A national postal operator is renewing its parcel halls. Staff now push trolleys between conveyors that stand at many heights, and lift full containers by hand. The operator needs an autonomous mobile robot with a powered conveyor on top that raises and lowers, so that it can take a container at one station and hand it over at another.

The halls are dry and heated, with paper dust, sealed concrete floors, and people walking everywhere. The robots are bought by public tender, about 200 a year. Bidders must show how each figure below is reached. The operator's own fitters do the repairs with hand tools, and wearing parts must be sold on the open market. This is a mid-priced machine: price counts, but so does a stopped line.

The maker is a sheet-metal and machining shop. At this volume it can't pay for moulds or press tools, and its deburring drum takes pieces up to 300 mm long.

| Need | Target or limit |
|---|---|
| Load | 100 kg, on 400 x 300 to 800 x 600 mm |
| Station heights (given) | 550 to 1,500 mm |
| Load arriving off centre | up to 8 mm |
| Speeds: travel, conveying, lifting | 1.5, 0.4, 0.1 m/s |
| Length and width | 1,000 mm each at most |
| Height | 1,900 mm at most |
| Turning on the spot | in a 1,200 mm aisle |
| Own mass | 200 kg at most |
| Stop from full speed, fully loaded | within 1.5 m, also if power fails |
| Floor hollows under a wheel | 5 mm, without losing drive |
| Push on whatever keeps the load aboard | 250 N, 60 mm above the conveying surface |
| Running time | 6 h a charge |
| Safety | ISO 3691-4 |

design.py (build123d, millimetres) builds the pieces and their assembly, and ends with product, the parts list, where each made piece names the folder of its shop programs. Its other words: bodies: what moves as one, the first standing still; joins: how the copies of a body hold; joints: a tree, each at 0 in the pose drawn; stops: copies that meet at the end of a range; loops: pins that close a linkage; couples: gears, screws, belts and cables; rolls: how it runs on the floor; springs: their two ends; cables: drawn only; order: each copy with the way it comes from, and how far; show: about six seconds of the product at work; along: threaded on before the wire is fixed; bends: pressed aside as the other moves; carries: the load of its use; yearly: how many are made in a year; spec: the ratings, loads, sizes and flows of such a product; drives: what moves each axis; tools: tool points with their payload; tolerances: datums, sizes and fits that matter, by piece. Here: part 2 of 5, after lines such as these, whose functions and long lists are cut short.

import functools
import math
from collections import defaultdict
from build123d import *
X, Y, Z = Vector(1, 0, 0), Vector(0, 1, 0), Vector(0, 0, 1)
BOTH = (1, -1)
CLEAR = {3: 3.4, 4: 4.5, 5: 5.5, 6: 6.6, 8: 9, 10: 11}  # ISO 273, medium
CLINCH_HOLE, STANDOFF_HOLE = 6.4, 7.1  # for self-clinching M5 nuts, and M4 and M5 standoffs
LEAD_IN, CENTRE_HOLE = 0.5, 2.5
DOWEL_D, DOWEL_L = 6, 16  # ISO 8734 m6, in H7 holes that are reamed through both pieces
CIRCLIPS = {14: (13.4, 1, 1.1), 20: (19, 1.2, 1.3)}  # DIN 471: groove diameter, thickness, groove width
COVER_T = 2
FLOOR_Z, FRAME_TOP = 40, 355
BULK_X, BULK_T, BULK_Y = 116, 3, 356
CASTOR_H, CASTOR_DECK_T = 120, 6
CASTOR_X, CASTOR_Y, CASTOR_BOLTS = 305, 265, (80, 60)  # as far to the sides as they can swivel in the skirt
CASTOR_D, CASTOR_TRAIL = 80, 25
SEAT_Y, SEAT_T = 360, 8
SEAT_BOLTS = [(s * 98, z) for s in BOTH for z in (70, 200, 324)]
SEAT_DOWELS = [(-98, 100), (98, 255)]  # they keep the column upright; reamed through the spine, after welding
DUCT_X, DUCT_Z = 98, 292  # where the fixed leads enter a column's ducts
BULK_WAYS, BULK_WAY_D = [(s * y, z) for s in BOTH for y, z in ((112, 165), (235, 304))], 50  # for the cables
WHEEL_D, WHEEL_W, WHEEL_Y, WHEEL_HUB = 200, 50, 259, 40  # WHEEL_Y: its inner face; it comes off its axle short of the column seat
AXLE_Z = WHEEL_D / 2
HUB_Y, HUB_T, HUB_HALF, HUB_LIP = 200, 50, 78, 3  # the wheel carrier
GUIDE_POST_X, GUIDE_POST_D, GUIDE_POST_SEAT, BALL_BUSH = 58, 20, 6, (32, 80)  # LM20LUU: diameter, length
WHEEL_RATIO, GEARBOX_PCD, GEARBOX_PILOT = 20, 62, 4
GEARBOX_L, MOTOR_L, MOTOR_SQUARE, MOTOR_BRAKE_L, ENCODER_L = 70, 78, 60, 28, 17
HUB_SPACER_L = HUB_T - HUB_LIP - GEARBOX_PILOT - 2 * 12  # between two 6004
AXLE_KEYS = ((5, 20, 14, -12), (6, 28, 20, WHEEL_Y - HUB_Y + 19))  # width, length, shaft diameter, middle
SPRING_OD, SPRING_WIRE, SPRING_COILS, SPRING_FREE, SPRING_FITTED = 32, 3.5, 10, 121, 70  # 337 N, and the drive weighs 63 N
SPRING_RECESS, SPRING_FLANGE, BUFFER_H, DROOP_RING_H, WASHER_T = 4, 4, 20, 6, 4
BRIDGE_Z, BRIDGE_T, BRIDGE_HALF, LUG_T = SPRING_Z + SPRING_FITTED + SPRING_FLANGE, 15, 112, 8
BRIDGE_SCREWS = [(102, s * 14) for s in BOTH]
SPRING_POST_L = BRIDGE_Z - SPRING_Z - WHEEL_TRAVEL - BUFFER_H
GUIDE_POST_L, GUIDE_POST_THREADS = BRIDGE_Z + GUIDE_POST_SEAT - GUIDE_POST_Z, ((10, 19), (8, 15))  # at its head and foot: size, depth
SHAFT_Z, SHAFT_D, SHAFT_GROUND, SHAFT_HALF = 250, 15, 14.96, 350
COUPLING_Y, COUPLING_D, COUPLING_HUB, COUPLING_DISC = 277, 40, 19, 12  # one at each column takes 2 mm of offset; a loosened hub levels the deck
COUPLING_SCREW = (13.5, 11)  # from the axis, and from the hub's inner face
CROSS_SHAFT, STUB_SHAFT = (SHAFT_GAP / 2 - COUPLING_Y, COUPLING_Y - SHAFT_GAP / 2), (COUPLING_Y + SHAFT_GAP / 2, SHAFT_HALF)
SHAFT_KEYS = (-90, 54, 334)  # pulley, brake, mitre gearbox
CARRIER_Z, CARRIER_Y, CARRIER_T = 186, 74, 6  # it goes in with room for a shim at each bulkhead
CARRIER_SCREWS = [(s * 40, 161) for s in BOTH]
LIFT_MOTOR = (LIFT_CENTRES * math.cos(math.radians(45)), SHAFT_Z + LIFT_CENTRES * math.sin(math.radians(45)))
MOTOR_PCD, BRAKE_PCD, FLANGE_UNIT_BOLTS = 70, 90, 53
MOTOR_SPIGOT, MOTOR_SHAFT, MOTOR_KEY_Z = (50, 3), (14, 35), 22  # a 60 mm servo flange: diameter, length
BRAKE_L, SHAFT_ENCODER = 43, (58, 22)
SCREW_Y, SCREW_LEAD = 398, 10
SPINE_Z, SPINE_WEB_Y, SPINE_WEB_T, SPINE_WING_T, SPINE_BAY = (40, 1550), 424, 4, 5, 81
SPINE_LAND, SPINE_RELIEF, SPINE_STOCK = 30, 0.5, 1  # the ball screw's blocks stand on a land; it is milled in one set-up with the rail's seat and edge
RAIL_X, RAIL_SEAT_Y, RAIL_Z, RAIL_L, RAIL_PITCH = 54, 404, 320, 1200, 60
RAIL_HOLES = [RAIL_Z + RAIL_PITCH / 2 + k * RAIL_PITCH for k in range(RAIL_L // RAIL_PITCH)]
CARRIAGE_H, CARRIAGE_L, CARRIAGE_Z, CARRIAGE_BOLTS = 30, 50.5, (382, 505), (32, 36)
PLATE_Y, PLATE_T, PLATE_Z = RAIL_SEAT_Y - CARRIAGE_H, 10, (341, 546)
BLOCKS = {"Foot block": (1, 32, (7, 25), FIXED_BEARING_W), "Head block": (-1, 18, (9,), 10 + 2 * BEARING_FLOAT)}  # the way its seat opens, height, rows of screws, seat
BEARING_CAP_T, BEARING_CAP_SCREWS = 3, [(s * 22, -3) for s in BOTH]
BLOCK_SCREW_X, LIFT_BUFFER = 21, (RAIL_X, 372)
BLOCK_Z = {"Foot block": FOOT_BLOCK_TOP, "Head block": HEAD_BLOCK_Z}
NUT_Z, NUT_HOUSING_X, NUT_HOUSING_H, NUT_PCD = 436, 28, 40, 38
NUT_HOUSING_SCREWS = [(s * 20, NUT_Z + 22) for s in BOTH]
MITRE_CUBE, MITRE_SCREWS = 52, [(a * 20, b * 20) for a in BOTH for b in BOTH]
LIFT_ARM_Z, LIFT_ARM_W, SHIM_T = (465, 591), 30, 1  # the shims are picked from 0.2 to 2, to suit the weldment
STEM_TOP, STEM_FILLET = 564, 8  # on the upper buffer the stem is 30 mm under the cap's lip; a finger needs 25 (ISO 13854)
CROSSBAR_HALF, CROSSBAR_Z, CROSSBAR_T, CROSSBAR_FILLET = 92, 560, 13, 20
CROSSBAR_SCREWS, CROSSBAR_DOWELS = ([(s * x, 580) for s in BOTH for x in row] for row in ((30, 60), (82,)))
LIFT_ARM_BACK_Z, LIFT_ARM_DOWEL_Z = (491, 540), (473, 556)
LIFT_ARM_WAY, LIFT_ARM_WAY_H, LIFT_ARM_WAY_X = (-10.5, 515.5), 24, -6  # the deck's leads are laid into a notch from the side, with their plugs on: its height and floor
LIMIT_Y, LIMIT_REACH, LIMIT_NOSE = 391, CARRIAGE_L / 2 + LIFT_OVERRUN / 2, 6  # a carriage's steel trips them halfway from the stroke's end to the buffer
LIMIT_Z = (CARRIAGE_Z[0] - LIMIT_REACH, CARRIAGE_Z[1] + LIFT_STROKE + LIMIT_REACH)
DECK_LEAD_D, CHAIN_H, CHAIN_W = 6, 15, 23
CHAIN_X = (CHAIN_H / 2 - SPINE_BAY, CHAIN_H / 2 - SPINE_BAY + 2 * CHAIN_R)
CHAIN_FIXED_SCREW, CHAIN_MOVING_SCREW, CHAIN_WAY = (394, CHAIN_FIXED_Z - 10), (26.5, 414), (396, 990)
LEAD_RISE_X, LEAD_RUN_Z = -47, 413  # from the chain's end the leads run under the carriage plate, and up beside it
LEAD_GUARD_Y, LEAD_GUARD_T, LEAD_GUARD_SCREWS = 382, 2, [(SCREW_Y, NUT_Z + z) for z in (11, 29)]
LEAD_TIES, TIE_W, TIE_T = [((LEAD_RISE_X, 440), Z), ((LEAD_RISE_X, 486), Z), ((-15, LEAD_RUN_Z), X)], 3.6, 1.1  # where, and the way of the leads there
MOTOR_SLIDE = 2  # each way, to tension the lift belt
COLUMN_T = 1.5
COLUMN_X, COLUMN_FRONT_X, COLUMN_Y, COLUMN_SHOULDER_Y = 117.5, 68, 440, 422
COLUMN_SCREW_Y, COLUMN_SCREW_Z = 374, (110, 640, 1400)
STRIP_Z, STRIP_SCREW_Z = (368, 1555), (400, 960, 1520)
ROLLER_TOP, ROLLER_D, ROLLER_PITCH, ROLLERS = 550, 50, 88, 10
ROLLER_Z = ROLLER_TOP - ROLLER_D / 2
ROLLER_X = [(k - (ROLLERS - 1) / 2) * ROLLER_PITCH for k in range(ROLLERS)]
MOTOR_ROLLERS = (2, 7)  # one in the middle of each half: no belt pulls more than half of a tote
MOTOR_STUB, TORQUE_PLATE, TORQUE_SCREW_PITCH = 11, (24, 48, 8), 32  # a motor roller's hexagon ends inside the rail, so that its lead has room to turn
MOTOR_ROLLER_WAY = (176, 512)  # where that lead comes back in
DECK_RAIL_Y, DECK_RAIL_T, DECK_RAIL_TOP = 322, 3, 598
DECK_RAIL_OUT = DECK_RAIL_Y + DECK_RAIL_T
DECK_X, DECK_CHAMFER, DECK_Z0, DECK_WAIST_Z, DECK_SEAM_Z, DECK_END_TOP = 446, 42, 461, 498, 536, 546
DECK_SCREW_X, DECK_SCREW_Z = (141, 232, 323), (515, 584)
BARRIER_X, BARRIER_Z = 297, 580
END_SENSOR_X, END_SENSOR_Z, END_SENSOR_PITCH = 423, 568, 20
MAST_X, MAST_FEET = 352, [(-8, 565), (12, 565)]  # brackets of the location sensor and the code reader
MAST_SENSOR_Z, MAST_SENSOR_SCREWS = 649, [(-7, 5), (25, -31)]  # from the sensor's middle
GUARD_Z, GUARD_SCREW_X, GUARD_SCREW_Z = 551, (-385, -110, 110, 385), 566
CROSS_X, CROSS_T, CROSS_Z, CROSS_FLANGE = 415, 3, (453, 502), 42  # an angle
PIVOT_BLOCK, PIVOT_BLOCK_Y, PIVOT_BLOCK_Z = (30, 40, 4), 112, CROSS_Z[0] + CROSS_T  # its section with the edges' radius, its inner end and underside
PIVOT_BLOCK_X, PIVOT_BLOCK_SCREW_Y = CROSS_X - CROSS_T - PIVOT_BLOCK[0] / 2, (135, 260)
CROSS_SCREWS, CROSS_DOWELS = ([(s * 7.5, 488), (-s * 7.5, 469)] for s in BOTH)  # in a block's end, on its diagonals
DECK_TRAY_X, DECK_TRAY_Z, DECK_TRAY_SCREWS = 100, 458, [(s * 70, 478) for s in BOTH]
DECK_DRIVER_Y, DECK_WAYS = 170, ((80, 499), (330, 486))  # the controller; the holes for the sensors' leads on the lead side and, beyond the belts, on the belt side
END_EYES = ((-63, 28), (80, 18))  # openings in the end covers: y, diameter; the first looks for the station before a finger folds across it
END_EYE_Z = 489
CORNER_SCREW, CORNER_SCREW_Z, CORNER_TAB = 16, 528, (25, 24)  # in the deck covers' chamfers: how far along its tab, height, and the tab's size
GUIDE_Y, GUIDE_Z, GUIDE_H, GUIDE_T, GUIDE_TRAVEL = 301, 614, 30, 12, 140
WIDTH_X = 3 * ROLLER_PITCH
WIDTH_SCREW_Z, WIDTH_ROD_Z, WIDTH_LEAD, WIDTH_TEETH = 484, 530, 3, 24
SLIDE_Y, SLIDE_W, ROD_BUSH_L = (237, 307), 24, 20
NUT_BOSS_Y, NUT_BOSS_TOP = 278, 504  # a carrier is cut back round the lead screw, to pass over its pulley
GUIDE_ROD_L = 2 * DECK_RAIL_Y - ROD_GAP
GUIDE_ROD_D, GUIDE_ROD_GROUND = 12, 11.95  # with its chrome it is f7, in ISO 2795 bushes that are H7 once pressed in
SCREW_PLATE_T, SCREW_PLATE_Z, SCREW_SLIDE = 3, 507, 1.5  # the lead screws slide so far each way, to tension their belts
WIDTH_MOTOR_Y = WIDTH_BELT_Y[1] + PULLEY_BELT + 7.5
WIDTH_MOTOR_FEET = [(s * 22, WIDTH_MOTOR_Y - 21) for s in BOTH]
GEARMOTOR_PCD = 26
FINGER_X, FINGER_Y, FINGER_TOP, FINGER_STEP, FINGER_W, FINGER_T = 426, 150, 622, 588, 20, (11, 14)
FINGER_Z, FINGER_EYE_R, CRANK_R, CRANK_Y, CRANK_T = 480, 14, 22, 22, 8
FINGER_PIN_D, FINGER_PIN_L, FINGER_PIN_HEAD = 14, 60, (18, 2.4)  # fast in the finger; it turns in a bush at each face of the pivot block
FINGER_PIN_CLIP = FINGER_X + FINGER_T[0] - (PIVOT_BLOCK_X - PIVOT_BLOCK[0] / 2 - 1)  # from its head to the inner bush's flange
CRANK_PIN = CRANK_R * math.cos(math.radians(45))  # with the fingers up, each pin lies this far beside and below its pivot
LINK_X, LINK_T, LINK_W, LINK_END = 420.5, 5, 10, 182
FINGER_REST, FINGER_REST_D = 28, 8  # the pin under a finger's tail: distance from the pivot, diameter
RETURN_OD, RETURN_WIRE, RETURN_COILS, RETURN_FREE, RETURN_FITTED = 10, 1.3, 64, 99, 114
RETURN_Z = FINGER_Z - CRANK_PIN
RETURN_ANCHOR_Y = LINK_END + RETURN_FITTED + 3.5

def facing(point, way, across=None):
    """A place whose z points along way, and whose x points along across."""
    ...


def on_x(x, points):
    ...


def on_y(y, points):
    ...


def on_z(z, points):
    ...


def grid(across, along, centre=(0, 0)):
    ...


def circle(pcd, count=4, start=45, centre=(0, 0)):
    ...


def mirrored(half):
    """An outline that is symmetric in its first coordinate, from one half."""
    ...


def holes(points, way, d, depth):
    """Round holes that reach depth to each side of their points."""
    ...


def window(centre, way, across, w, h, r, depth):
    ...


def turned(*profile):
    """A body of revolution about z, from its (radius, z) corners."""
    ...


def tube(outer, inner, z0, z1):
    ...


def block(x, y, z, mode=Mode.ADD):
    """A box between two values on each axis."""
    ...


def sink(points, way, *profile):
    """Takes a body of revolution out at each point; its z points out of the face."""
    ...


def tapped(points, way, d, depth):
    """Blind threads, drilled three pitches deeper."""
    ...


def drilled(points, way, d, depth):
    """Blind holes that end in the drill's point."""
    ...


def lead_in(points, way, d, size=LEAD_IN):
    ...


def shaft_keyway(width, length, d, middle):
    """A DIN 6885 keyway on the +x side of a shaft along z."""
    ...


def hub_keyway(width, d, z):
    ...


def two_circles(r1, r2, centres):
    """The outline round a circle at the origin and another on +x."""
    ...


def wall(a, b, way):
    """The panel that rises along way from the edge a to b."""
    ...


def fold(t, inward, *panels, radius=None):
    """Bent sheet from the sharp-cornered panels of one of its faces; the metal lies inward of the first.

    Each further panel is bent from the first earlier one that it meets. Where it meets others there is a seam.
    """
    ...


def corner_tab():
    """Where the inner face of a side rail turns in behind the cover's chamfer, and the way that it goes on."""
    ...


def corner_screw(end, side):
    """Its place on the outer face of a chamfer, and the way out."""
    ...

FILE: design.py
def make_drive_bridge():
    """Carries both guide posts and the spring; the whole drive comes out downward with it."""
    posts = [(s * GUIDE_POST_X, 0, 0) for s in BOTH]
    with BuildPart() as bridge:
        block((-BRIDGE_HALF, BRIDGE_HALF), (-HUB_T / 2, HUB_T / 2), (0, BRIDGE_T))
        holes(posts, Z, GUIDE_POST_D, GUIDE_POST_SEAT)  # H7
        lead_in(posts, -Z, GUIDE_POST_D)
        holes(posts, Z, CLEAR[10], BRIDGE_T)
        holes([(0, 0, 0)], Z, CLEAR[6], BRIDGE_T)
        holes([(s * x, y, 0) for s in BOTH for x, y in BRIDGE_SCREWS], Z, CLEAR[8], BRIDGE_T)
    return bridge.part


def make_guide_post():
    """Hardened shaft, h6 as sold."""
    r, c = GUIDE_POST_D / 2, LEAD_IN
    with BuildPart() as post:
        add(turned((0, 0), (r - c, 0), (r, c), (r, GUIDE_POST_L - c), (r - c, GUIDE_POST_L), (0, GUIDE_POST_L)))
        for z, way, size in zip((GUIDE_POST_L, 0), (Z, -Z), GUIDE_POST_THREADS):
            tapped([(0, 0, z)], way, *size)
    return post.part


def make_wheel_carrier():
    """About the axle, which is z; the spring bears on its -y side."""
    (bush, length), half = BALL_BUSH, BALL_BUSH[1] / 2
    posts = [(s * GUIDE_POST_X, half, HUB_T / 2) for s in BOTH]
    with BuildPart() as carrier:
        block((-HUB_HALF, HUB_HALF), (-half - HUB_LIP, half), (0, HUB_T))
        holes([(0, 0, 0)], Z, 42, HUB_T - HUB_LIP)  # H7, for two 6004
        holes([(0, 0, HUB_T)], Z, 36, HUB_T)
        lead_in([(0, 0, 0)], -Z, 42)
        holes(posts, Y, bush, length)  # H7, for the ball bushes
        holes(posts, Y, GUIDE_POST_D + 2, length + HUB_LIP)
        lead_in(posts, Y, bush)
        holes(on_z(HUB_T, circle(GEARBOX_PCD)), Z, CLEAR[5], HUB_T)
        holes(on_z(HUB_T, circle(GEARBOX_PCD)), Z, 10, 8)
        holes([(0, -half - HUB_LIP, HUB_T / 2)], Y, SPRING_OD + 2, SPRING_RECESS)
    return carrier.part


def axle_profile():
    collar, seat = HUB_T - HUB_LIP, WHEEL_Y - HUB_Y
    end, c = seat + WHEEL_HUB - 1, LEAD_IN
    return [(6.99 - c, -24), (6.99, -24 + c), (6.99, 1), (10 - c, 1), (10, 1 + c), (10, collar), (13, collar), (13, seat), (9.99, seat), (9.99, end - c), (9.99 - c, end)]


def make_axle():
    profile = axle_profile()
    with BuildPart() as axle:
        add(turned((0, profile[0][1]), *profile, (0, profile[-1][1])))
        add(tube(21, 19, GEARBOX_PILOT - 1.3, GEARBOX_PILOT), mode=Mode.SUBTRACT)  # DIN 471 groove
        tapped([(0, 0, profile[-1][1])], Z, 8, 19)
        sink([(0, 0, profile[0][1])], -Z, (0, 0), (CENTRE_HOLE * math.tan(math.radians(30)), 0), (0, -CENTRE_HOLE))
        for key in AXLE_KEYS:
            shaft_keyway(*key)
    return axle.part


def make_hub_spacer():
    return tube(41.9, 36, 0, HUB_SPACER_L)


def make_wheel_washer():
    return tube(34, CLEAR[8], 0, WASHER_T)


def spring_post_profile():
    return [(10, -SPRING_POST_L), (11, 1 - SPRING_POST_L), (11, -SPRING_FLANGE), (17, -SPRING_FLANGE), (17, 0)]


def make_spring_post():
    with BuildPart() as post:
        add(turned((0, -SPRING_POST_L), *spring_post_profile(), (0, 0)))
        tapped([(0, 0, 0)], Z, 6, 14)
        tapped([(0, 0, -SPRING_POST_L)], -Z, 6, 14)
    return post.part


def make_wheel_spring():
    return tube(SPRING_OD, SPRING_OD - 2 * SPRING_WIRE, 0, SPRING_FITTED)


# ================================================================ lift
def flange_unit_bolts(side):
    """The bolts of the cross shaft's bearing on that wall of the carrier."""
    return circle(FLANGE_UNIT_BOLTS, 2, 0 if side > 0 else 90, (0, SHAFT_Z))


def make_lift_carrier():
    x = BULK_X - SHIM_T - CARRIER_T
    brake_cheek = mirrored([(104, CARRIER_Z), (104, SHAFT_Z - 18), (30, SHAFT_Z + 57)])
    motor_cheek = [(104, CARRIER_Z), (104, FRAME_TOP), (28, FRAME_TOP), *brake_cheek[3:]]
    with BuildPart() as carrier:
        add(fold(CARRIER_T, Z, on_z(CARRIER_Z, mirrored([(x, -CARRIER_Y), (x, CARRIER_Y)])), on_y(CARRIER_Y, brake_cheek), on_y(-CARRIER_Y, motor_cheek),
                 *[wall((s * x, -58, CARRIER_Z), (s * x, 58, CARRIER_Z), Z * -37) for s in BOTH]))
        window((0, 0, CARRIER_Z), Z, X, 150, 84, 16, CARRIER_T)
        holes([(s * x, y, z) for s in BOTH for y, z in CARRIER_SCREWS], X, 6, CARRIER_T)
        for s in BOTH:
            holes([(0, s * CARRIER_Y, SHAFT_Z)], Y, 28, CARRIER_T)
            holes(on_y(s * CARRIER_Y, flange_unit_bolts(s)), Y, 6, CARRIER_T)
        holes(on_y(CARRIER_Y, flange_unit_bolts(-1)), Y, 12.5, CARRIER_T)  # for the driver
        holes(on_y(CARRIER_Y, circle(BRAKE_PCD, 3, 90, (0, SHAFT_Z))), Y, CLEAR[5], CARRIER_T)
        for d, centres in ((CLEAR[5], circle(MOTOR_PCD, centre=LIFT_MOTOR)), (MOTOR_SPIGOT[0] + 0.4, [LIFT_MOTOR])):
            for centre in on_y(-CARRIER_Y, centres):
                window(centre, Y, X + Z, d + 2 * MOTOR_SLIDE, d, d / 2 - 0.01, CARRIER_T)
    return carrier.part


def make_carrier_shim():
    """Lies on the inner face of a bulkhead."""
    (y, z), _ = CARRIER_SCREWS
    with BuildPart() as shim:
        block((BULK_X - SHIM_T, BULK_X), (-y - 14, y + 14), (z - 12, z + 12))
        holes(on_x(BULK_X, CARRIER_SCREWS), X, CLEAR[6], 2)
    return shim.part


def keyed_shaft(low, high):
    r, c = SHAFT_GROUND / 2, LEAD_IN
    with BuildPart() as shaft:
        add(turned((0, low), (r - c, low), (r, low + c), (r, high - c), (r - c, high), (0, high)))
        for middle in SHAFT_KEYS:
            if low < middle < high:
                shaft_keyway(5, 20, SHAFT_D, middle)
    return shaft.part


def make_cross_shaft():
    return keyed_shaft(*CROSS_SHAFT)


def make_stub_shaft():
    return keyed_shaft(*STUB_SHAFT)


def spine_section(stock=0):
    """Outline and void of the column's extrusion: a hat with two wings, and a hollow rib for the rail, with an edge that the rail is pushed against.

    stock: what the extrusion has on the three faces that are milled.
    """
    tip, wing, bay, web = COLUMN_X - COLUMN_T, SEAT_Y + SPINE_WING_T, SPINE_BAY, SPINE_WEB_Y
    beside, seat, edge = web + SPINE_RELIEF, RAIL_SEAT_Y - stock, RAIL_X + 10
    outer = [(bay, SEAT_Y), (tip, SEAT_Y), (tip, 382), (tip - 6.5, 382), (tip - 6.5, 369), (tip - 3.5, 367), (tip - 3.5, wing), (bay + 3, wing), (bay + 3, web - 6), (bay - 7, web + SPINE_WEB_T)]
    inner = [(-bay, web - 7.5), (8 - bay, beside), *mirrored([(-SPINE_LAND, beside), (-SPINE_LAND, web - stock)]), (RAIL_X - 18, beside), (RAIL_X - 18, seat),
             (edge - stock, seat), (edge - stock, RAIL_SEAT_Y - 3), (edge + 3, RAIL_SEAT_Y - 3), (edge + 3, RAIL_SEAT_Y), (bay, RAIL_SEAT_Y)]
    void = [(RAIL_X - 15, RAIL_SEAT_Y + 7), (bay, RAIL_SEAT_Y + 7), (bay, web - 7.5), (bay - 7.5, web), (RAIL_X - 15, web)]
    return mirrored(outer) + inner, void


def make_spine():
    outline, void = spine_section()
    back = SPINE_WEB_Y + SPINE_WEB_T
    with BuildPart() as spine:
        with BuildSketch(Plane.XY.offset(SPINE_Z[0])):
            Polygon(*outline, align=None)
            Polygon(*void, align=None, mode=Mode.SUBTRACT)
        extrude(amount=SPINE_Z[1] - SPINE_Z[0], dir=Z)
        holes(on_y(SEAT_Y, SEAT_BOLTS), Y, CLEAR[8], 6)
        holes(on_y(SEAT_Y, SEAT_DOWELS), Y, DOWEL_D, 6)
        holes([(0, back, AXLE_Z)], Y, 16, 5)  # for the driver, to the wheel's screw
        holes([(RAIL_X, RAIL_SEAT_Y, z) for z in RAIL_HOLES], Y, 5, 8)
        holes([(x, back, SHAFT_Z + z) for x, z in MITRE_SCREWS], Y, CLEAR[5], 5)
        for s in BOTH:
            holes([(s * DUCT_X, SEAT_Y, DUCT_Z)], Y, 22, 6)
            holes([(s * DUCT_X, SEAT_Y, z) for z in STRIP_SCREW_Z], Y, 5, 6)
            holes([(s * (COLUMN_X - COLUMN_T), COLUMN_SCREW_Y, z) for z in COLUMN_SCREW_Z], X, 5, 7)
            holes([(s * NUT_HOUSING_SCREWS[0][0], back, NUT_HOUSING_SCREWS[0][1] + 40)], Y, 14, 5)  # to grease the nut
        holes([(x, back, BLOCK_Z[name] + z) for name in BLOCKS for x, z in block_screws(name)], Y, CLEAR[6], 5)
        holes([(SPINE_BAY, LIMIT_Y, z) for z in LIMIT_Z], X, 12, 4)  # M12 x 1
        holes([(-SPINE_BAY, *CHAIN_FIXED_SCREW)], X, CLEAR[5], 4)
        holes([(-SPINE_BAY, *CHAIN_WAY)], X, GROMMETS["Chain grommet"][0], 4)
    return spine.part


def block_screws(name):
    up, _, rows, _ = BLOCKS[name]
    return [(s * BLOCK_SCREW_X, -up * z) for s in BOTH for z in rows]


def bearing_block(name):
    """About the ball screw; the bearing's seat opens at z = 0."""
    (up, height, _, seat), back, ear = BLOCKS[name], SPINE_WEB_Y - SCREW_Y, LIFT_BUFFER[1] - SCREW_Y
    with BuildPart() as holder:
        with BuildSketch() as outline:
            Polygon((-29, -19), (38, -19), (38, ear - 11), (68, ear - 11), (68, 2), (29, 2), (29, back), (-29, back), align=None)
            fillet(outline.vertices(), 5.5)
        extrude(amount=height, dir=Z * -up)
        holes([(0, 0, 0)], Z, 32, seat)  # H7
        lead_in([(0, 0, 0)], Z * up, 32)
        holes([(0, 0, 0)], Z, 27, height)
        if height > 20:
            tapped([(LIFT_BUFFER[0], ear, 0)], Z * up, 6, 14)
            tapped(on_z(0, BEARING_CAP_SCREWS), Z, 4, 9)
        else:
            holes([(LIFT_BUFFER[0], ear, 0)], Z, 6, height)
        tapped(on_y(back, block_screws(name)), Y, 6, 14)
    return holder.part


def make_foot_block():
    return bearing_block("Foot block")


def make_head_block():
    return bearing_block("Head block")


def make_bearing_cap():
    """Holds the fixed bearing's outer ring down in the foot block."""
    with BuildPart() as cap:
        with BuildSketch():
            RectangleRounded(56, 36, 5)
        extrude(amount=BEARING_CAP_T)
        holes([(0, 0, 0)], Z, 27, BEARING_CAP_T)
        holes(on_z(0, BEARING_CAP_SCREWS), Z, CLEAR[4], BEARING_CAP_T)
    return cap.part


def make_nut_housing():
    front = PLATE_Y - SCREW_Y
    with BuildPart() as housing:
        block((-NUT_HOUSING_X, NUT_HOUSING_X), (front, -front), (0, NUT_HOUSING_H))
        holes([(0, 0, 0)], Z, 28, NUT_HOUSING_H)  # H7, for the ball nut
        lead_in([(0, 0, 0)], -Z, 28)
        tapped(on_z(0, circle(NUT_PCD)), -Z, 5, 12)
        tapped([(x, front, z - NUT_Z) for x, z in NUT_HOUSING_SCREWS], -Y, 6, 12)
        tapped([(-NUT_HOUSING_X, y - SCREW_Y, z - NUT_Z) for y, z in LEAD_GUARD_SCREWS], -X, 4, 8)
    return housing.part


def lead_ties():
    """Their places on the guard's front: x across the leads, z away from the guard."""
    return [facing((x, LEAD_GUARD_Y, z), -Y, way.cross(Y)) for (x, z), way in LEAD_TIES]


def make_lead_guard():
    """Stands between the deck's leads and the ball screw; its tab is screwed to the nut housing."""
    x, y, left, (low, high) = -NUT_HOUSING_X, LEAD_GUARD_Y, LEAD_RISE_X - 10, (NUT_Z + 2, NUT_Z + NUT_HOUSING_H - 2)
    foot, head, throat = (LEAD_RUN_Z - 15, LEAD_RUN_Z + 7), (NUT_Z + 55, LIFT_ARM_WAY[1] + 14), x - 6
    outline = [(left, foot[0]), (CHAIN_X[1], foot[0]), (CHAIN_X[1], foot[1]), (throat, foot[1]), (throat, low), (x, low), (x, high), (throat, high),
               (throat, head[0]), (0, head[0]), (0, head[1]), (left, head[1])]
    with BuildPart() as guard:
        add(fold(LEAD_GUARD_T, Y, on_y(y, outline), wall((x, y, low), (x, y, high), Y * (SCREW_Y + 8 - y))))
        holes(on_x(x, LEAD_GUARD_SCREWS), X, CLEAR[4], 3)
        with Locations(*lead_ties()):
            with GridLocations(DECK_LEAD_D + LEAD_GUARD_T, 0, 2, 1):
                Box(LEAD_GUARD_T, TIE_W + 1, 3 * LEAD_GUARD_T, mode=Mode.SUBTRACT)
    return guard.part


def carriage_bolts():
    return [p for z in CARRIAGE_Z for p in grid(*CARRIAGE_BOLTS, (RAIL_X, z))]


def lead_notch():
    """Open to -x, in the plane of the arm's outline."""
    with BuildSketch() as notch:
        with Locations((LIFT_ARM_WAY_X, LIFT_ARM_WAY[1])):
            RectangleRounded(40, LIFT_ARM_WAY_H, 8.5, align=(Align.MAX, Align.CENTER))
    return notch.sketch


def make_carriage_plate():
    (low, high), top, face = PLATE_Z, STEM_TOP + 2, PLATE_Y - PLATE_T
    with BuildPart() as plate:
        with BuildSketch(Plane.XZ.offset(-face)) as outline:
            Polygon((27, low), (79, low), (79, high), (24, high), (24, top), (-24, top), (-24, 496), (-30, 476), (-30, 424), (12, 424), (27, 400), align=None)
            fillet(outline.vertices(), 5)
            add(lead_notch(), mode=Mode.SUBTRACT)
        extrude(amount=PLATE_T, dir=Y)
        holes(on_y(face, carriage_bolts() + [CHAIN_MOVING_SCREW]), Y, CLEAR[5], PLATE_T)
        holes(on_y(face, NUT_HOUSING_SCREWS), Y, CLEAR[6], PLATE_T)
        holes([(0, face, z) for z in LIFT_ARM_BACK_Z], Y, CLEAR[8], PLATE_T)
        holes([(0, face, z) for z in LIFT_ARM_DOWEL_Z], Y, DOWEL_D, PLATE_T)
    return plate.part


def lift_arm_outline():
    """A T: its crossbar lies on the deck's side rail, its stem reaches into the column."""
    (low, high), w = LIFT_ARM_Z, LIFT_ARM_W / 2
    with BuildSketch(Plane.XZ) as outline:
        Polygon(*mirrored([(w, low), (w, CROSSBAR_Z), (CROSSBAR_HALF, CROSSBAR_Z), (CROSSBAR_HALF, high)]), align=None)
        fillet([outline.vertices().sort_by_distance((s * w, CROSSBAR_Z, 0))[0] for s in BOTH], CROSSBAR_FILLET)
        add(lead_notch(), mode=Mode.SUBTRACT)
    return outline.sketch


def make_lift_arm():
    length, w, r = PLATE_Y - PLATE_T - DECK_RAIL_OUT - SHIM_T, LIFT_ARM_W / 2, STEM_FILLET
    with BuildPart() as arm:
        extrude(lift_arm_outline(), amount=length, dir=Y)
        for s in BOTH:
            block(sorted((s * w, s * (CROSSBAR_HALF + 1))), (CROSSBAR_T, length), LIFT_ARM_Z, Mode.SUBTRACT)
        window((0, CROSSBAR_T + length / 2, STEM_TOP + length / 2), X, Y, length, length, r, w + 1)  # the stem is lower than the crossbar
        tapped([(0, length, z) for z in LIFT_ARM_BACK_Z], Y, 8, 18)
        holes(on_y(0, CROSSBAR_SCREWS), Y, 8, CROSSBAR_T)
        holes(on_y(0, CROSSBAR_DOWELS + [(0, z) for z in LIFT_ARM_DOWEL_Z]), Y, DOWEL_D, length)
    return arm.part


def make_lift_shim():
    with BuildPart() as shim:
        extrude(lift_arm_outline(), amount=SHIM_T, dir=Y)
        holes(on_y(0, CROSSBAR_SCREWS), Y, CLEAR[8], SHIM_T)
        holes(on_y(0, CROSSBAR_DOWELS), Y, CLEAR[DOWEL_D], SHIM_T)
    return shim.part

# ================================================================ deck frame behind the covers
@functools.cache
def side_rail():
    y, end, (root, along), (reach, high) = DECK_RAIL_Y, CROSS_X - 1, corner_tab(), CORNER_TAB
    z0, z1 = root.Z - high / 2, root.Z + high / 2
    half = [(DECK_TRAY_X, DECK_TRAY_Z), (DECK_TRAY_X + 8, 492), (200, 486), (245, 472), (end, DECK_Z0), (end, z0), (root.X, z0), (root.X, z1), (end, z1),
            (end, 550), (436, 550), (436, DECK_RAIL_TOP - 12), (395, DECK_RAIL_TOP)]
    tabs = [wall((s * root.X, y, z0), (s * root.X, y, z1), Vector(s * along.X, along.Y) * reach) for s in BOTH]
    with BuildPart() as rail:
        add(fold(DECK_RAIL_T, Y, on_y(y, mirrored(half)), wall((-275, y, DECK_RAIL_TOP), (275, y, DECK_RAIL_TOP), Y * 17), *tabs))
        holes([(x, y, ROLLER_Z) for x in ROLLER_X], Y, CLEAR[8], 4)
        holes(on_y(y, CROSSBAR_SCREWS), Y, CLEAR[8], 4)
        holes(on_y(y, CROSSBAR_DOWELS), Y, DOWEL_D, 4)
        holes(on_y(y, DECK_TRAY_SCREWS), Y, CLEAR[5], 4)
        holes([(MAST_X + x, y, z) for x, z in MAST_FEET], Y, CLEAR[5], 4)
        holes([(END_SENSOR_X, y, END_SENSOR_Z + k * END_SENSOR_PITCH / 2) for k in BOTH], Y, 3, 4)
        holes([(END_SENSOR_X, y, END_SENSOR_Z)], Y, 9, 4)
        for s in BOTH:
            holes([(s * x, y, z) for x in DECK_SCREW_X for z in DECK_SCREW_Z], Y, STANDOFF_HOLE, 4)
            holes([(s * PIVOT_BLOCK_X + x, y, z) for x, z in CROSS_SCREWS], Y, CLEAR[6], 4)
            holes([(s * PIVOT_BLOCK_X + x, y, z) for x, z in CROSS_DOWELS], Y, DOWEL_D, 4)
            window((s * WIDTH_X, y, WIDTH_ROD_Z), Y, X, CLEAR[6] + 2 * SCREW_SLIDE, CLEAR[6], CLEAR[6] / 2 - 0.01, 4)
            holes([(s * WIDTH_X, y, SCREW_PLATE_Z)], Y, CLINCH_HOLE, 4)
            holes([(s * WIDTH_X, y, WIDTH_SCREW_Z)], Y, 18.5, 4)  # the lead screw is drawn into it, to lift it out
            holes([(s * BARRIER_X, y, BARRIER_Z)], Y, 12, 4)  # M12 x 1
            point, way = corner_screw(s, 1)
            holes([point], way, 5, COVER_T + DECK_RAIL_T + 1)
    return rail.part


def make_belt_side_rail():
    with BuildPart() as rail:
        add(side_rail())
        holes([(x, DECK_RAIL_Y, GUARD_SCREW_Z) for x in GUARD_SCREW_X], Y, 3, 4)
        holes(on_y(DECK_RAIL_Y, mirrored([DECK_WAYS[1]])), Y, GROMMETS["Lead grommet"][0], 4)
    return rail.part


def torque_screws(k):
    return [(ROLLER_X[k], ROLLER_Z + s * TORQUE_SCREW_PITCH / 2) for s in BOTH]


def make_lead_side_rail():
    with BuildPart() as rail:
        add(side_rail())
        for k in MOTOR_ROLLERS:
            holes([(ROLLER_X[k], DECK_RAIL_Y, ROLLER_Z)], Y, 16, 4)  # passes the lead's plug
            holes(on_y(DECK_RAIL_Y, torque_screws(k)), Y, CLEAR[6], 4)
        holes(on_y(DECK_RAIL_Y, mirrored([DECK_WAYS[0], MOTOR_ROLLER_WAY])), Y, GROMMETS["Lead grommet"][0], 4)
        holes(on_y(DECK_RAIL_Y, [LIFT_ARM_WAY]), Y, LIFT_ARM_WAY_H, 4)  # an M12 plug passes beside the other lead
    return rail.part


def make_torque_plate():
    """About the motor roller's axis, which is z; it holds the hexagon against turning."""
    (wide, high, thick), flat = TORQUE_PLATE, MOTOR_STUB / 2 + 0.1
    with BuildPart() as plate:
        with BuildSketch():
            RectangleRounded(wide, high, 4)
            RegularPolygon(flat, 6, major_radius=False, rotation=30, mode=Mode.SUBTRACT)
        extrude(amount=-thick)
        holes([(0, s * TORQUE_SCREW_PITCH / 2, 0) for s in BOTH], Z, 6, thick)
        holes([(wide / 2, 0, -thick / 2)], X, 4, wide / 2)  # a set screw takes up the play
    return plate.part


def make_cross_member():
    """Its flange makes it a beam from rail to rail, so that a blow on a finger doesn't bend the rails."""
    (low, high), heel = CROSS_Z, [(CROSS_X, s * DECK_RAIL_Y, CROSS_Z[0]) for s in BOTH]
    motor = on_x(CROSS_X, circle(GEARMOTOR_PCD, centre=(CRANK_Y, FINGER_Z)))
    with BuildPart() as cross:
        add(fold(CROSS_T, -X, wall(*heel, Z * (high - low)), wall(*heel, X * -CROSS_FLANGE)))
        holes([(CROSS_X, s * FINGER_Y, FINGER_Z) for s in BOTH], X, FINGER_PIN_D + 9, 4)  # clears a bush's flange
        holes([(CROSS_X, s * FINGER_Y - FINGER_REST, FINGER_Z) for s in BOTH], X, FINGER_REST_D + 0.5, 4)
        holes([(CROSS_X, v, END_EYE_Z) for v, _ in END_EYES], X, 12, 4)  # M12 x 1
        holes([(CROSS_X, CRANK_Y, FINGER_Z)], X, 16, 4)  # H7, for the gearmotor's pilot
        holes(motor, X, CLEAR[3], 4)
        lead_in(motor, X, CLEAR[3], (2.24 * 3 - CLEAR[3]) / 2)
        holes([(CROSS_X, RETURN_ANCHOR_Y, RETURN_Z)], X, 4.2, 4)
        holes([(PIVOT_BLOCK_X, s * y, low) for s in BOTH for y in PIVOT_BLOCK_SCREW_Y], Z, CLEAR[5], 4)
    return cross.part


def make_pivot_block():
    """Its dowels take the twist of a blow on a finger to the side rail. Both its faces are alike, so that it fits either side."""
    wide, high, edge = PIVOT_BLOCK
    with BuildPart() as holder:
        with BuildSketch(Plane((0, PIVOT_BLOCK_Y, PIVOT_BLOCK_Z + high / 2), X, Y)):
            RectangleRounded(wide, high, edge)
        extrude(amount=DECK_RAIL_Y - PIVOT_BLOCK_Y)
        holes([(0, FINGER_Y, FINGER_Z)], X, FINGER_PIN_D + 2, wide / 2)  # H7, for two bushes
        tapped(on_y(DECK_RAIL_Y, CROSS_SCREWS), Y, 6, 15)
        drilled(on_y(DECK_RAIL_Y, CROSS_DOWELS), Y, DOWEL_D, DOWEL_L)  # H7
        tapped([(0, y, PIVOT_BLOCK_Z) for y in PIVOT_BLOCK_SCREW_Y], -Z, 5, 9)
        for s in BOTH:
            holes([(0, FINGER_Y + s * FINGER_REST, FINGER_Z)], X, FINGER_REST_D, wide / 2)  # H7, for an m6 dowel
            tapped([(s * wide / 2, RETURN_ANCHOR_Y, RETURN_Z)], X * s, 4, 8.5)
    return holder.part


def make_deck_tray():
    x, y = DECK_TRAY_X, DECK_RAIL_Y
    with BuildPart() as tray:
        add(fold(COVER_T, Z, on_z(DECK_TRAY_Z, mirrored([(x, -y), (x, y)])),
                 *[wall((8 - x, s * y, DECK_TRAY_Z), (x - 8, s * y, DECK_TRAY_Z), Z * 30) for s in BOTH],
                 *[wall((s * x, 8 - y, DECK_TRAY_Z), (s * x, y - 8, DECK_TRAY_Z), Z * 11) for s in BOTH]))
        holes([(u, s * y, z) for s in BOTH for u, z in DECK_TRAY_SCREWS], Y, CLINCH_HOLE, 3)
        holes(on_z(DECK_TRAY_Z, WIDTH_MOTOR_FEET + [(s * 55, DECK_DRIVER_Y) for s in BOTH]), Z, CLEAR[5], 3)
    return tray.part


def make_belt_guard():
    y, x = DECK_RAIL_Y, CROSS_X - 14
    with BuildPart() as guard:
        add(fold(COLUMN_T, -Y, on_y(y, mirrored([(x, GUARD_Z), (x, GUARD_Z + 22)])), wall((-x, y, GUARD_Z), (x, y, GUARD_Z), Y * (GUIDE_Y + 1 - y)), radius=2))
        for s in BOTH:
            block((s * WIDTH_X - 15, s * WIDTH_X + 15), (GUIDE_Y, y + 1), (GUARD_Z - 1, GUARD_Z + 7), Mode.SUBTRACT)
        holes([(u, y, GUARD_SCREW_Z) for u in GUARD_SCREW_X], Y, CLEAR[3], 2)
        holes([(MAST_X + u, y, z) for u, z in MAST_FEET], Y, 10.5, 2)
    return guard.part


def make_sensor_mast():
    """A flat bracket on the outer face of a side rail, at y = 0."""
    with BuildPart() as mast:
        with BuildSketch(Plane.XZ) as outline:
            Polygon((-17, 551), (21, 551), (21, 595), (36, 595), (36, 668), (-34, 668), (-34, 595), (-17, 595), align=None)
            fillet(outline.vertices(), 3)
        extrude(amount=3, dir=Y)
        holes(on_y(0, MAST_FEET), Y, CLINCH_HOLE, 4)
        holes([(x, 0, MAST_SENSOR_Z + z) for x, z in MAST_SENSOR_SCREWS], Y, CLEAR[4], 4)
    return mast.part


# ================================================================ width drive
def make_guide_carrier():
    """Slides in the gap between two rollers; x across the gap, y and z as in the deck."""
    (inner, outer), back, top = SLIDE_Y, GUIDE_Y + GUIDE_T, ROLLER_TOP - 6
    with BuildPart() as carrier:
        with BuildSketch(Plane.YZ) as outline:
            Polygon((inner, 470), (NUT_BOSS_Y, 470), (NUT_BOSS_Y, NUT_BOSS_TOP), (outer, NUT_BOSS_TOP), (outer, 551), (back + 7, 560), (back + 7, 624), (back, 624), (back, 594),
                    (GUIDE_Y, 588), (GUIDE_Y, top), (inner, top), align=None)
            fillet([v for v in outline.vertices() if (round(v.X, 1), round(v.Y)) in ((NUT_BOSS_Y, NUT_BOSS_TOP), (outer, 551), (back, 594), (GUIDE_Y, top))], 5.5)
        extrude(amount=SLIDE_W / 2, both=True)
        for z, d in ((WIDTH_SCREW_Z, 18), (WIDTH_ROD_Z, 16)):  # H7, for the nut and two bushes
            holes([(0, inner, z)], Y, d, outer - inner + 1)
            lead_in([(0, inner, z)], -Y, d)
        holes([(0, back, GUIDE_Z)], Y, 5 + 2 * SCREW_SLIDE + 1, 8)  # wide, so that the carrier can follow its lead screw when the belt is tensioned
        holes([(0, inner + 15, WIDTH_SCREW_Z - 14)], Z, 5, 8)  # a set screw locks the nut, once the guide stands square
    return carrier.part


def make_screw_plate():
    """Carries one end of a lead screw, outside the side rail; the guide rod's screw sets both at one distance."""
    with BuildPart() as plate:
        with BuildSketch(Plane.XZ):
            with Locations((0, (WIDTH_SCREW_Z + WIDTH_ROD_Z) / 2 - 1)):
                RectangleRounded(SLIDE_W, WIDTH_ROD_Z - WIDTH_SCREW_Z + 20, 4)
        extrude(amount=SCREW_PLATE_T, dir=Y)
        holes([(0, 0, WIDTH_SCREW_Z)], Y, 10, 4)  # H7, for a bush
        holes([(0, 0, WIDTH_ROD_Z)], Y, CLEAR[6], 4)
        window((0, 0, SCREW_PLATE_Z), Y, X, CLEAR[5] + 2 * SCREW_SLIDE, CLEAR[5], CLEAR[5] / 2 - 0.01, 4)
    return plate.part


def make_guide_rod():
    with BuildPart() as rod:
        Cylinder(GUIDE_ROD_GROUND / 2, GUIDE_ROD_L)
        for s in BOTH:
            tapped([(0, 0, s * GUIDE_ROD_L / 2)], Z * s, 6, 12)
    return rod.part


def make_width_motor_bracket():
    z = DECK_TRAY_Z + COVER_T
    with BuildPart() as bracket:
        add(fold(3, -Y, on_y(WIDTH_MOTOR_Y, mirrored([(32, z), (32, 490), (16, 504)])), wall((-32, WIDTH_MOTOR_Y, z), (32, WIDTH_MOTOR_Y, z), Y * -31)))
        holes([(0, WIDTH_MOTOR_Y, WIDTH_SCREW_Z)], Y, 16.5, 4)
        holes(on_y(WIDTH_MOTOR_Y, circle(GEARMOTOR_PCD, centre=(0, WIDTH_SCREW_Z))), Y, CLEAR[3], 4)
        holes(on_z(z, WIDTH_MOTOR_FEET), Z, CLINCH_HOLE, 4)
    return bracket.part


# ================================================================ load stops
def make_finger():
    """About its pivot, which is z; y points up the blade. Upright, its tail lies on a pin."""
    top, (thin, thick), rest, tail = FINGER_TOP - FINGER_Z, FINGER_T, FINGER_REST_D / 2, FINGER_REST + 6
    with BuildPart() as finger:
        with BuildSketch() as outline:
            add(two_circles(FINGER_EYE_R, 5.5, CRANK_R), rotation=-45)
            Rectangle(FINGER_W, top, align=(Align.CENTER, Align.MIN))
            Polygon((-tail, rest), (0, rest), (0, rest + 12), (-tail, rest + 12), align=None)
            fillet(outline.vertices().group_by(Axis.Y)[-1], 3)
            fillet(outline.vertices().group_by(Axis.X)[0], 2)
            fillet([outline.vertices().sort_by_distance((x * FINGER_W / 2, y, 0))[0] for x, y in ((1, 10), (-1.4, rest), (-1, rest + 12))], 5.5)
        extrude(amount=thick)
        block((-40, 40), (-30, FINGER_STEP - FINGER_Z), (thin, thick), Mode.SUBTRACT)
        holes([(0, 0, 0)], Z, FINGER_PIN_D, thick)  # H7, for the pin
        holes([(CRANK_PIN, -CRANK_PIN, 0)], Z, 4, thick)
    return finger.part


def finger_pin_profile():
    (head, height), journal, seat = FINGER_PIN_HEAD, FINGER_PIN_D / 2 - 0.015, FINGER_PIN_D / 2 + 0.025
    return [(journal - LEAD_IN, -FINGER_PIN_L), (journal, LEAD_IN - FINGER_PIN_L), (journal, -FINGER_T[0] - LEAD_IN), (seat, -FINGER_T[0]), (seat, 0), (head / 2, 0), (head / 2, height)]


def finger_pin_groove():
    floor, _, width = CIRCLIPS[FINGER_PIN_D]
    return floor, -FINGER_PIN_CLIP - width, -FINGER_PIN_CLIP


def make_finger_pin():
    with BuildPart() as pin:
        add(turned((0, -FINGER_PIN_L), *finger_pin_profile(), (0, FINGER_PIN_HEAD[1])))
        add(tube(FINGER_PIN_D + 1, *finger_pin_groove()), mode=Mode.SUBTRACT)
    return pin.part


def make_crank():
    with BuildPart() as crank:
        with BuildSketch():
            add(two_circles(9, 5.5, CRANK_R), rotation=-45)
        extrude(amount=CRANK_T)
        holes([(0, 0, 0)], Z, 8, CRANK_T)  # H7, on the gearmotor's shaft
        lead_in([(0, 0, 0)], -Z, 8)
        holes([(CRANK_PIN, -CRANK_PIN, 0)], Z, 4, CRANK_T)
        holes([(0, 9, CRANK_T / 2)], Y, 4, 6)
    return crank.part


def make_stop_link():
    """Along x, which is the deck's y."""
    start = CRANK_PIN - FINGER_Y - 6
    with BuildPart() as link:
        with BuildSketch():
            with Locations(((start + LINK_END) / 2, 0)):
                RectangleRounded(LINK_END - start, LINK_W, 3)
        extrude(amount=LINK_T)
        holes([(y + CRANK_PIN, 0, 0) for y in (-FINGER_Y, CRANK_Y, FINGER_Y)], Z, 5.2, LINK_T)
        holes([(LINK_END - 4.5, 0, 0)], Z, 3.5, LINK_T)  # for the spring's hook
    return link.part


def make_pivot_spacer():
    return tube(FINGER_PIN_D + 4, FINGER_PIN_D + 0.2, 0, FINGER_X - (CROSS_X - CROSS_T + 1) - 0.3)


def make_return_spring():
    return tube(RETURN_OD, RETURN_OD - 2 * RETURN_WIRE, 0, RETURN_FITTED)


# ================================================================ bought: fasteners and bearings
def hexagon(across_flats, z0, z1, mode=Mode.ADD):
    with BuildSketch(Plane.XY.offset(z0)) as section:
        RegularPolygon(across_flats / 2, 6, major_radius=False)
    extrude(section.sketch, amount=z1 - z0, mode=mode)


SCREW_KINDS = {"Cap": "ISO4762", "Button": "ISO7380", "Countersunk": "ISO10642", "Set": "ISO4026"}
CAP_HEAD, BUTTON_HEAD = {3: 5.5, 4: 7, 5: 8.5, 6: 10, 8: 13, 10: 16}, {3: 5.7, 4: 7.6, 5: 9.5, 6: 10.5, 8: 14}
SHOULDER_SCREWS = {"Link pin": (5, 6, 4, 8, 9, 4)}  # shoulder, thread, head: diameter and length
NUT = {5: (8, 4.7), 6: (10, 5.2), 8: (13, 6.8)}  # ISO 4032: across flats, height


def make_screw(kind, d, length):
    r, tip = d / 2, min(0.6, 0.12 * d)
    head, top = {
        "Cap": lambda: ([(r, 0), (CAP_HEAD[d] / 2, 0), (CAP_HEAD[d] / 2, 0.9 * d), (0.45 * CAP_HEAD[d], d)], d),
        "Button": lambda: ([(r, 0), (BUTTON_HEAD[d] / 2, 0), (BUTTON_HEAD[d] / 2, 0.08 * d), (0.38 * BUTTON_HEAD[d], 0.36 * d), (0.22 * BUTTON_HEAD[d], 0.55 * d)], 0.55 * d),
        "Countersunk": lambda: ([(r, -0.62 * d), (1.12 * d, 0)], 0),
        "Set": lambda: ([(r, 0)], 0),
    }[kind]()
    with BuildPart() as screw:
        add(turned((0, -length), (r - tip, -length), (r, tip - length), *head, (0, top)))
        hexagon({"Cap": 0.8, "Set": 0.5}.get(kind, 0.6) * d, top - 0.4 * d, top, Mode.SUBTRACT)
    return screw.part


def make_nut(d):
    with BuildPart() as nut:
        hexagon(NUT[d][0], 0, NUT[d][1])
        Hole(d / 2)
    return nut.part


def make_clinch_nut():
    return turned((2.5, -0.9), (CLINCH_HOLE / 2, -0.9), (CLINCH_HOLE / 2, 0), (4.35, 0), (4.35, 2), (2.5, 2))


def make_standoff(d, length):
    """Self-clinching; its head lies flush in the sheet's far face, at z = 0."""
    return tube(STANDOFF_HOLE, d, 0, length)


def make_dowel(d, length):
    r = d / 2
    return turned((0, -length), (r - 0.5, -length), (r, 1 - length), (r, -1), (r - 0.5, 0), (0, 0))


def make_spring_anchor():
    """The spring's loop lies in its groove."""
    groove = LINK_X - CROSS_X
    with BuildPart() as post:
        add(turned((0, -10), (2, -10), (2, 0), (3.5, 0), (3.5, groove - 1), (2, groove - 1), (2, groove + 1), (3.5, groove + 1), (3.5, 10.5), (0, 10.5)))
        hexagon(3, 8, 10.5, Mode.SUBTRACT)
    return post.part


def make_coupling_hub():
    """Slit, to clamp its shaft, which is z; its tenon stands on z = 0 and lies along x."""
    (x, z), r = COUPLING_SCREW, COUPLING_D / 2
    with BuildPart() as hub:
        add(tube(COUPLING_D, SHAFT_GROUND, -5, COUPLING_HUB))
        for s in BOTH:
            block((-r, r), sorted((s * 4, s * r)), (-5, 0), Mode.SUBTRACT)
        block((0, r), (-0.5, 0.5), (3, COUPLING_HUB), Mode.SUBTRACT)
        block((0, r), (-r, r), (3, 4), Mode.SUBTRACT)
        holes([(x, 0, z)], Y, 5, r)
        holes([(x, r, z)], Y, CLEAR[5], r)
        holes([(x, r, z)], Y, 9, r - 5)
    return hub.part


def make_coupling_disc():
    r, half = COUPLING_D / 2, COUPLING_DISC / 2
    with BuildPart() as disc:
        Cylinder(r, COUPLING_DISC)
        block((-r, r), (-4, 4), (half - 5.2, half), Mode.SUBTRACT)
        block((-4, 4), (-r, r), (-half, 5.2 - half), Mode.SUBTRACT)
    return disc.part


def make_lock_nut():
    with BuildPart() as nut:
        add(turned((6, 0), (8.5, 0), (10.5, 1), (10.5, 7.6), (6, 7.6)))
        with Locations((0, 0, 4)):
            with PolarLocations(10.5, 4):
                Box(3, 3, 8, mode=Mode.SUBTRACT)
    return nut.part


def make_shoulder_screw(d, length, thread, thread_l, head, head_h):
    """The shoulder's end seats on z = 0."""
    r = d / 2 - 0.015
    with BuildPart() as screw:
        add(turned((0, -thread_l), (thread / 2, -thread_l), (thread / 2, 0), (r, 0), (r, length), (head / 2, length), (head / 2, length + head_h), (0, length + head_h)))
        hexagon(d / 2, length + 0.4 * head_h, length + head_h, Mode.SUBTRACT)
    return screw.part


def make_key(width, length):
    """Along z; it rises along +x from the floor of its keyway."""
    with BuildPart() as key:
        with BuildSketch(Plane((0, 0, 0), Z, X)):
            SlotOverall(length, width)
        extrude(amount=width)
    return key.part


def make_circlip(d):
    groove, thick, _ = CIRCLIPS[d]
    lugs = -groove / 2 - 1.5
    with BuildPart() as ring:
        with BuildSketch():
            with Locations((0, 0.5)):
                Circle(0.58 * d)
            with Locations((0, lugs)):
                RectangleRounded(0.58 * d + 1, 4.6, 1)
            Circle(groove / 2, mode=Mode.SUBTRACT)
            with Locations((0, lugs)):
                Rectangle(0.18 * d, 8, mode=Mode.SUBTRACT)
            with GridLocations(0.42 * d, 0, 2, 1), Locations((0, lugs)):
                Circle(0.05 * d, mode=Mode.SUBTRACT)
        extrude(amount=thick)
    return ring.part


def make_flanged_bush(bore, length):
    r = bore / 2
    return turned((r, 1 - length), (r + 0.6, 1 - length), (r + 1, 1.8 - length), (r + 1, 0), (r + (4 if bore > 8 else 3.5), 0), (r + (4 if bore > 8 else 3.5), 1), (r, 1))


GROMMETS = {"Pod grommet": (14, 2 * COLUMN_T), "Duct grommet": (22, SPINE_WING_T), "Bulkhead grommet": (BULK_WAY_D, BULK_T), "Lead grommet": (16, 3),
            "Chain grommet": (25, 3), "Web grommet": (25, BULK_T)}  # hole, wall


def make_grommet(d, t):
    r = d / 2
    return turned((r - 1, -1.2), (r + 1.5, -1.2), (r + 1.5, 0), (r, 0), (r, t), (r + 1.5, t), (r + 1.5, t + 1.2), (r - 1, t + 1.2))


def make_set_ring(outer, bore, length, d, z):
    """A ring with a tapped hole along +y."""
    with BuildPart() as ring:
        add(tube(outer, bore, 0, length))
        holes([(0, outer / 2, z)], Y, d, outer / 2)
    return ring.part


def make_bump_stop():
    return turned((0, -12), (3, -12), (3, 0), (10, 0), (10, BUFFER_H - 1), (9, BUFFER_H), (0, BUFFER_H))


def make_flange_unit_housing():
    with BuildPart() as housing:
        with BuildSketch():
            for turn in (0, 180):
                add(two_circles(20, 7, FLANGE_UNIT_BOLTS / 2), rotation=turn)
        extrude(amount=6)
        add(tube(40, 30, 0, 13))
        holes([(0, 0, 0)], Z, 22.4, 14)
        add(tube(32, 22.4, 0, 13))
        holes(on_z(0, circle(FLANGE_UNIT_BOLTS, 2, 0)), Z, 7, 7)
    return housing.part


# ================================================================ bought: wheels and drives
def make_wheel_tread():
    r = WHEEL_D / 2
    with BuildPart() as tread:
        add(tube(WHEEL_D, WHEEL_D - 24, 0, WHEEL_W))
        fillet([e for e in tread.edges().filter_by(GeomType.CIRCLE) if e.radius > r - 1], 4)
    return tread.part


def make_wheel_centre():
    rim = WHEEL_D / 2 - 12
    with BuildPart() as centre:
        add(turned((10, 0), (20, 0), (23, 20), (rim - 7, 20), (rim - 5, 0), (rim, 0), (rim, WHEEL_W), (rim - 5, WHEEL_W), (rim - 7, 28), (23, 28), (20, WHEEL_HUB), (10, WHEEL_HUB)))
        hub_keyway(6, 20, (0, WHEEL_HUB))
        holes(on_z(24, circle(104, 5)), Z, 30, 5)
    return centre.part


CASTOR_AXLE = (-CASTOR_TRAIL, 0, CASTOR_D / 2 - CASTOR_H)


def make_castor_plate():
    with BuildPart() as plate:
        with BuildSketch():
            RectangleRounded(100, 85, 7.5)
            with GridLocations(*CASTOR_BOLTS, 2, 2):
                Circle(4.5, mode=Mode.SUBTRACT)
        extrude(amount=-3)
        add(turned((0, -3), (23, -3), (29, -7.8), (6, -7.8), (6, -15.7), (9, -15.7), (6, -18.7), (0, -18.7)))  # upper race and king pin
    return plate.part


def make_castor_fork():
    x, _, z = CASTOR_AXLE
    with BuildPart() as fork:
        with BuildSketch(Plane.XZ):
            Polygon((32, -13), (-32, -13), (x - 13, z + 2), (x - 6, z - 11), (x + 8, z - 11), (32, -23), align=None)
        extrude(amount=24.5, both=True)
        block((-70, 40), (-22, 22), (-CASTOR_H, -15.5), Mode.SUBTRACT)
        add(turned((0, -13), (32, -13), (29, -8), (0, -8)))  # lower race
        holes([(0, 0, -10)], Z, 12.2, 10)
        with Locations(facing(CASTOR_AXLE, Y)):
            Cylinder(5, 50)
            add(turned((0, 24.5), (8.5, 24.5), (8.5, 31), (0, 31)))
            add(turned((0, -24.5), (8.5, -24.5), (8.5, -31), (0, -31)))
    return fork.part


def make_castor_wheel():
    r = CASTOR_D / 2
    half = [(5.1, 21.8), (11, 21.8), (11, 7), (r - 15, 7), (r - 13, 16), (r - 3, 16), (r, 12)]
    with BuildPart() as wheel:
        with Locations(facing(CASTOR_AXLE, Y)):
            add(turned(*half, *[(u, -z) for u, z in half[::-1]]))
    return wheel.part


def make_gearbox_housing():
    """Its face bears on z = 0; the motor is behind it."""
    with BuildPart() as housing:
        add(turned((12.6, 0), (17.5, 0), (17.5, GEARBOX_PILOT), (20.5, GEARBOX_PILOT), (20.98, GEARBOX_PILOT - LEAD_IN), (20.98, 0), (35, 0), (35, -GEARBOX_L),
                   (6, -GEARBOX_L), (6, 8 - GEARBOX_L), (26, 8 - GEARBOX_L), (26, -20), (12.6, -20)))
        holes(on_z(0, circle(GEARBOX_PCD)), Z, 5, 11)
    return housing.part


def make_gearbox_output():
    with BuildPart() as output:
        add(turned((7, 0), (12.5, 0), (12.5, -20.1), (25, -20.1), (25, -31), (0, -31), (0, -26), (7, -26)))
        hub_keyway(5, 14, (-26, 0))
        with Locations((0, 0, -46)):
            with PolarLocations(15.8, 3):
                Cylinder(10, 31.8)  # the planets of both stages
    return output.part


def make_motor_case():
    """Its flange lies on z = 0."""
    with BuildPart() as case:
        with BuildSketch():
            RectangleRounded(MOTOR_SQUARE, MOTOR_SQUARE, 5)
        extrude(amount=-MOTOR_L)
        add(tube(54, 0.1, 10 - MOTOR_L, -12), mode=Mode.SUBTRACT)
        holes([(0, 0, 0)], Z, 10.1, MOTOR_L)
        holes(on_z(0, circle(MOTOR_PCD)), Z, 5, 10)
        with Locations(facing((0, -MOTOR_SQUARE / 2, -MOTOR_L / 2), -Y)):
            add(turned((0, -1), (10, -1), (10, 8), (8, 8), (8, 12), (0, 12)))  # keyed socket for power and brake
    return case.part


def make_lift_motor_case():
    with BuildPart() as case:
        add(make_motor_case())
        add(tube(MOTOR_SPIGOT[0], 12, 0, MOTOR_SPIGOT[1]))
        holes([(0, 0, 0)], Z, MOTOR_SHAFT[0] + 0.1, 13)
    return case.part


def make_motor_stator():
    with BuildPart() as stator:
        add(tube(54, 30, 18 - MOTOR_L, -20))
        add(tube(48, 33, 12 - MOTOR_L, -14))  # the winding's heads
    return stator.part


def motor_rotor(d, front, back):
    with BuildPart() as rotor:
        add(turned((0, front), (d / 2 - LEAD_IN, front), (d / 2, front - LEAD_IN), (d / 2, -20), (14.5, -20), (14.5, 18 - MOTOR_L), (5, 18 - MOTOR_L), (5, -back), (0, -back)))
    return rotor.part


def make_wheel_rotor():
    with BuildPart() as rotor:
        add(motor_rotor(10, 36, MOTOR_L + MOTOR_BRAKE_L + 10))
        add(tube(40, 8, -MOTOR_L - 5.1, -MOTOR_L - 0.1))  # brake disc
    return rotor.part


def make_lift_rotor():
    with BuildPart() as rotor:
        add(motor_rotor(*MOTOR_SHAFT, MOTOR_L + 10))
        shaft_keyway(5, 20, MOTOR_SHAFT[0], MOTOR_KEY_Z)
    return rotor.part


def make_motor_brake():
    return turned((21, 0), (28, 0), (28, -MOTOR_BRAKE_L), (5.5, -MOTOR_BRAKE_L), (5.5, -5.2), (21, -5.2))


def make_encoder():
    return turned((5.1, 0), (20, 0), (20, 1 - ENCODER_L), (19, -ENCODER_L), (0, -ENCODER_L), (0, -11), (5.1, -11))


def make_shaft_brake_body():
    with BuildPart() as body:
        add(turned((13.5, 0), (51.5, 0), (51.5, 14), (49, 14), (49, 16), (51.5, 16), (51.5, BRAKE_L), (13.5, BRAKE_L), (13.5, 14.1), (39, 14.1), (39, 6.9), (13.5, 6.9)))
        holes(on_z(0, circle(BRAKE_PCD, 3, 90)), Z, 5, 10)
    return body.part


def make_shaft_brake_rotor():
    with BuildPart() as rotor:
        add(turned((SHAFT_D / 2, 4), (13, 4), (13, 7), (38.5, 7), (38.5, 14), (13, 14), (13, 32), (10, 32), (10, BRAKE_L + 18), (SHAFT_D / 2, BRAKE_L + 18)))
        hub_keyway(5, SHAFT_D, (0, 30))
    return rotor.part


def make_shaft_encoder():
    """On the brake's back; it reads the brake's hub."""
    return tube(SHAFT_ENCODER[0], 20.2, BRAKE_L, BRAKE_L + SHAFT_ENCODER[1])


def pulley_radius(teeth, pitch):
    return teeth * pitch / (2 * math.pi) - (0.57 if pitch == 5 else 0.38)


def make_pulley(teeth, pitch, face, bore, hub, set_screw, key=0):
    """HTD pulley; the end of its 8 mm hub lies on z = 0, its set screw points along y."""
    r, flange = pulley_radius(teeth, pitch), 1.5 if pitch == 5 else 1
    with BuildPart() as pulley:
        with BuildSketch(Plane.XY.offset(8 + flange)):
            Circle(r)
            with PolarLocations(r - 0.12 * pitch, teeth):
                Circle(0.31 * pitch, mode=Mode.SUBTRACT)
        extrude(amount=face)
        add(tube(hub, 1, 0, 8))
        for z in (8, 8 + flange + face):
            add(tube(2 * r + 0.9 * pitch, 1, z, z + flange))
        holes([(0, 0, 0)], Z, bore, 40)
        holes([(0, hub / 2, 4)], Y, set_screw, hub / 2)
        if key:
            hub_keyway(key, bore, (0, 40))
    return pulley.part


def make_belt(r1, r2, centres, width, thick):
    """In place round a wheel at the origin and one on +x."""
    with BuildPart() as belt:
        with BuildSketch():
            add(two_circles(r1 + thick, r2 + thick, centres))
            add(two_circles(r1, r2, centres), mode=Mode.SUBTRACT)
        extrude(amount=width / 2, both=True)
    return belt.part


def make_mitre_housing():
    half = MITRE_CUBE / 2
    with BuildPart() as housing:
        Box(MITRE_CUBE, MITRE_CUBE, MITRE_CUBE)
        holes([(0, 0, 0)], Y, 46, 20)
        holes([(0, -half, 0)], Y, 24.1, 8)
        holes([(0, 0, 0)], Z, 16.1, half)
        holes(on_y(half, MITRE_SCREWS), Y, 5, 10)
    return housing.part


def make_mitre_input():
    """Along z from the box's centre."""
    mouth = SCREW_Y - SHAFT_HALF + 30
    with BuildPart() as sleeve:
        add(turned((0, 9.3), (9, 9.3), (15, 15.3), (15, 19.8), (12, 19.8), (12, mouth), (8, mouth), (7.5, mouth - LEAD_IN), (7.5, mouth - 32), (0, mouth - 32)))
        hub_keyway(5, SHAFT_D, (mouth - 32, mouth))
    return sleeve.part


def make_mitre_output():
    half = MITRE_CUBE / 2
    with BuildPart() as sleeve:
        add(turned((5, -half), (8, -half), (8, 9.3), (9, 9.3), (15, 15.3), (15, 17), (8, 17), (8, half), (5, half)))
        hub_keyway(3, 10, (-half, half))
    return sleeve.part
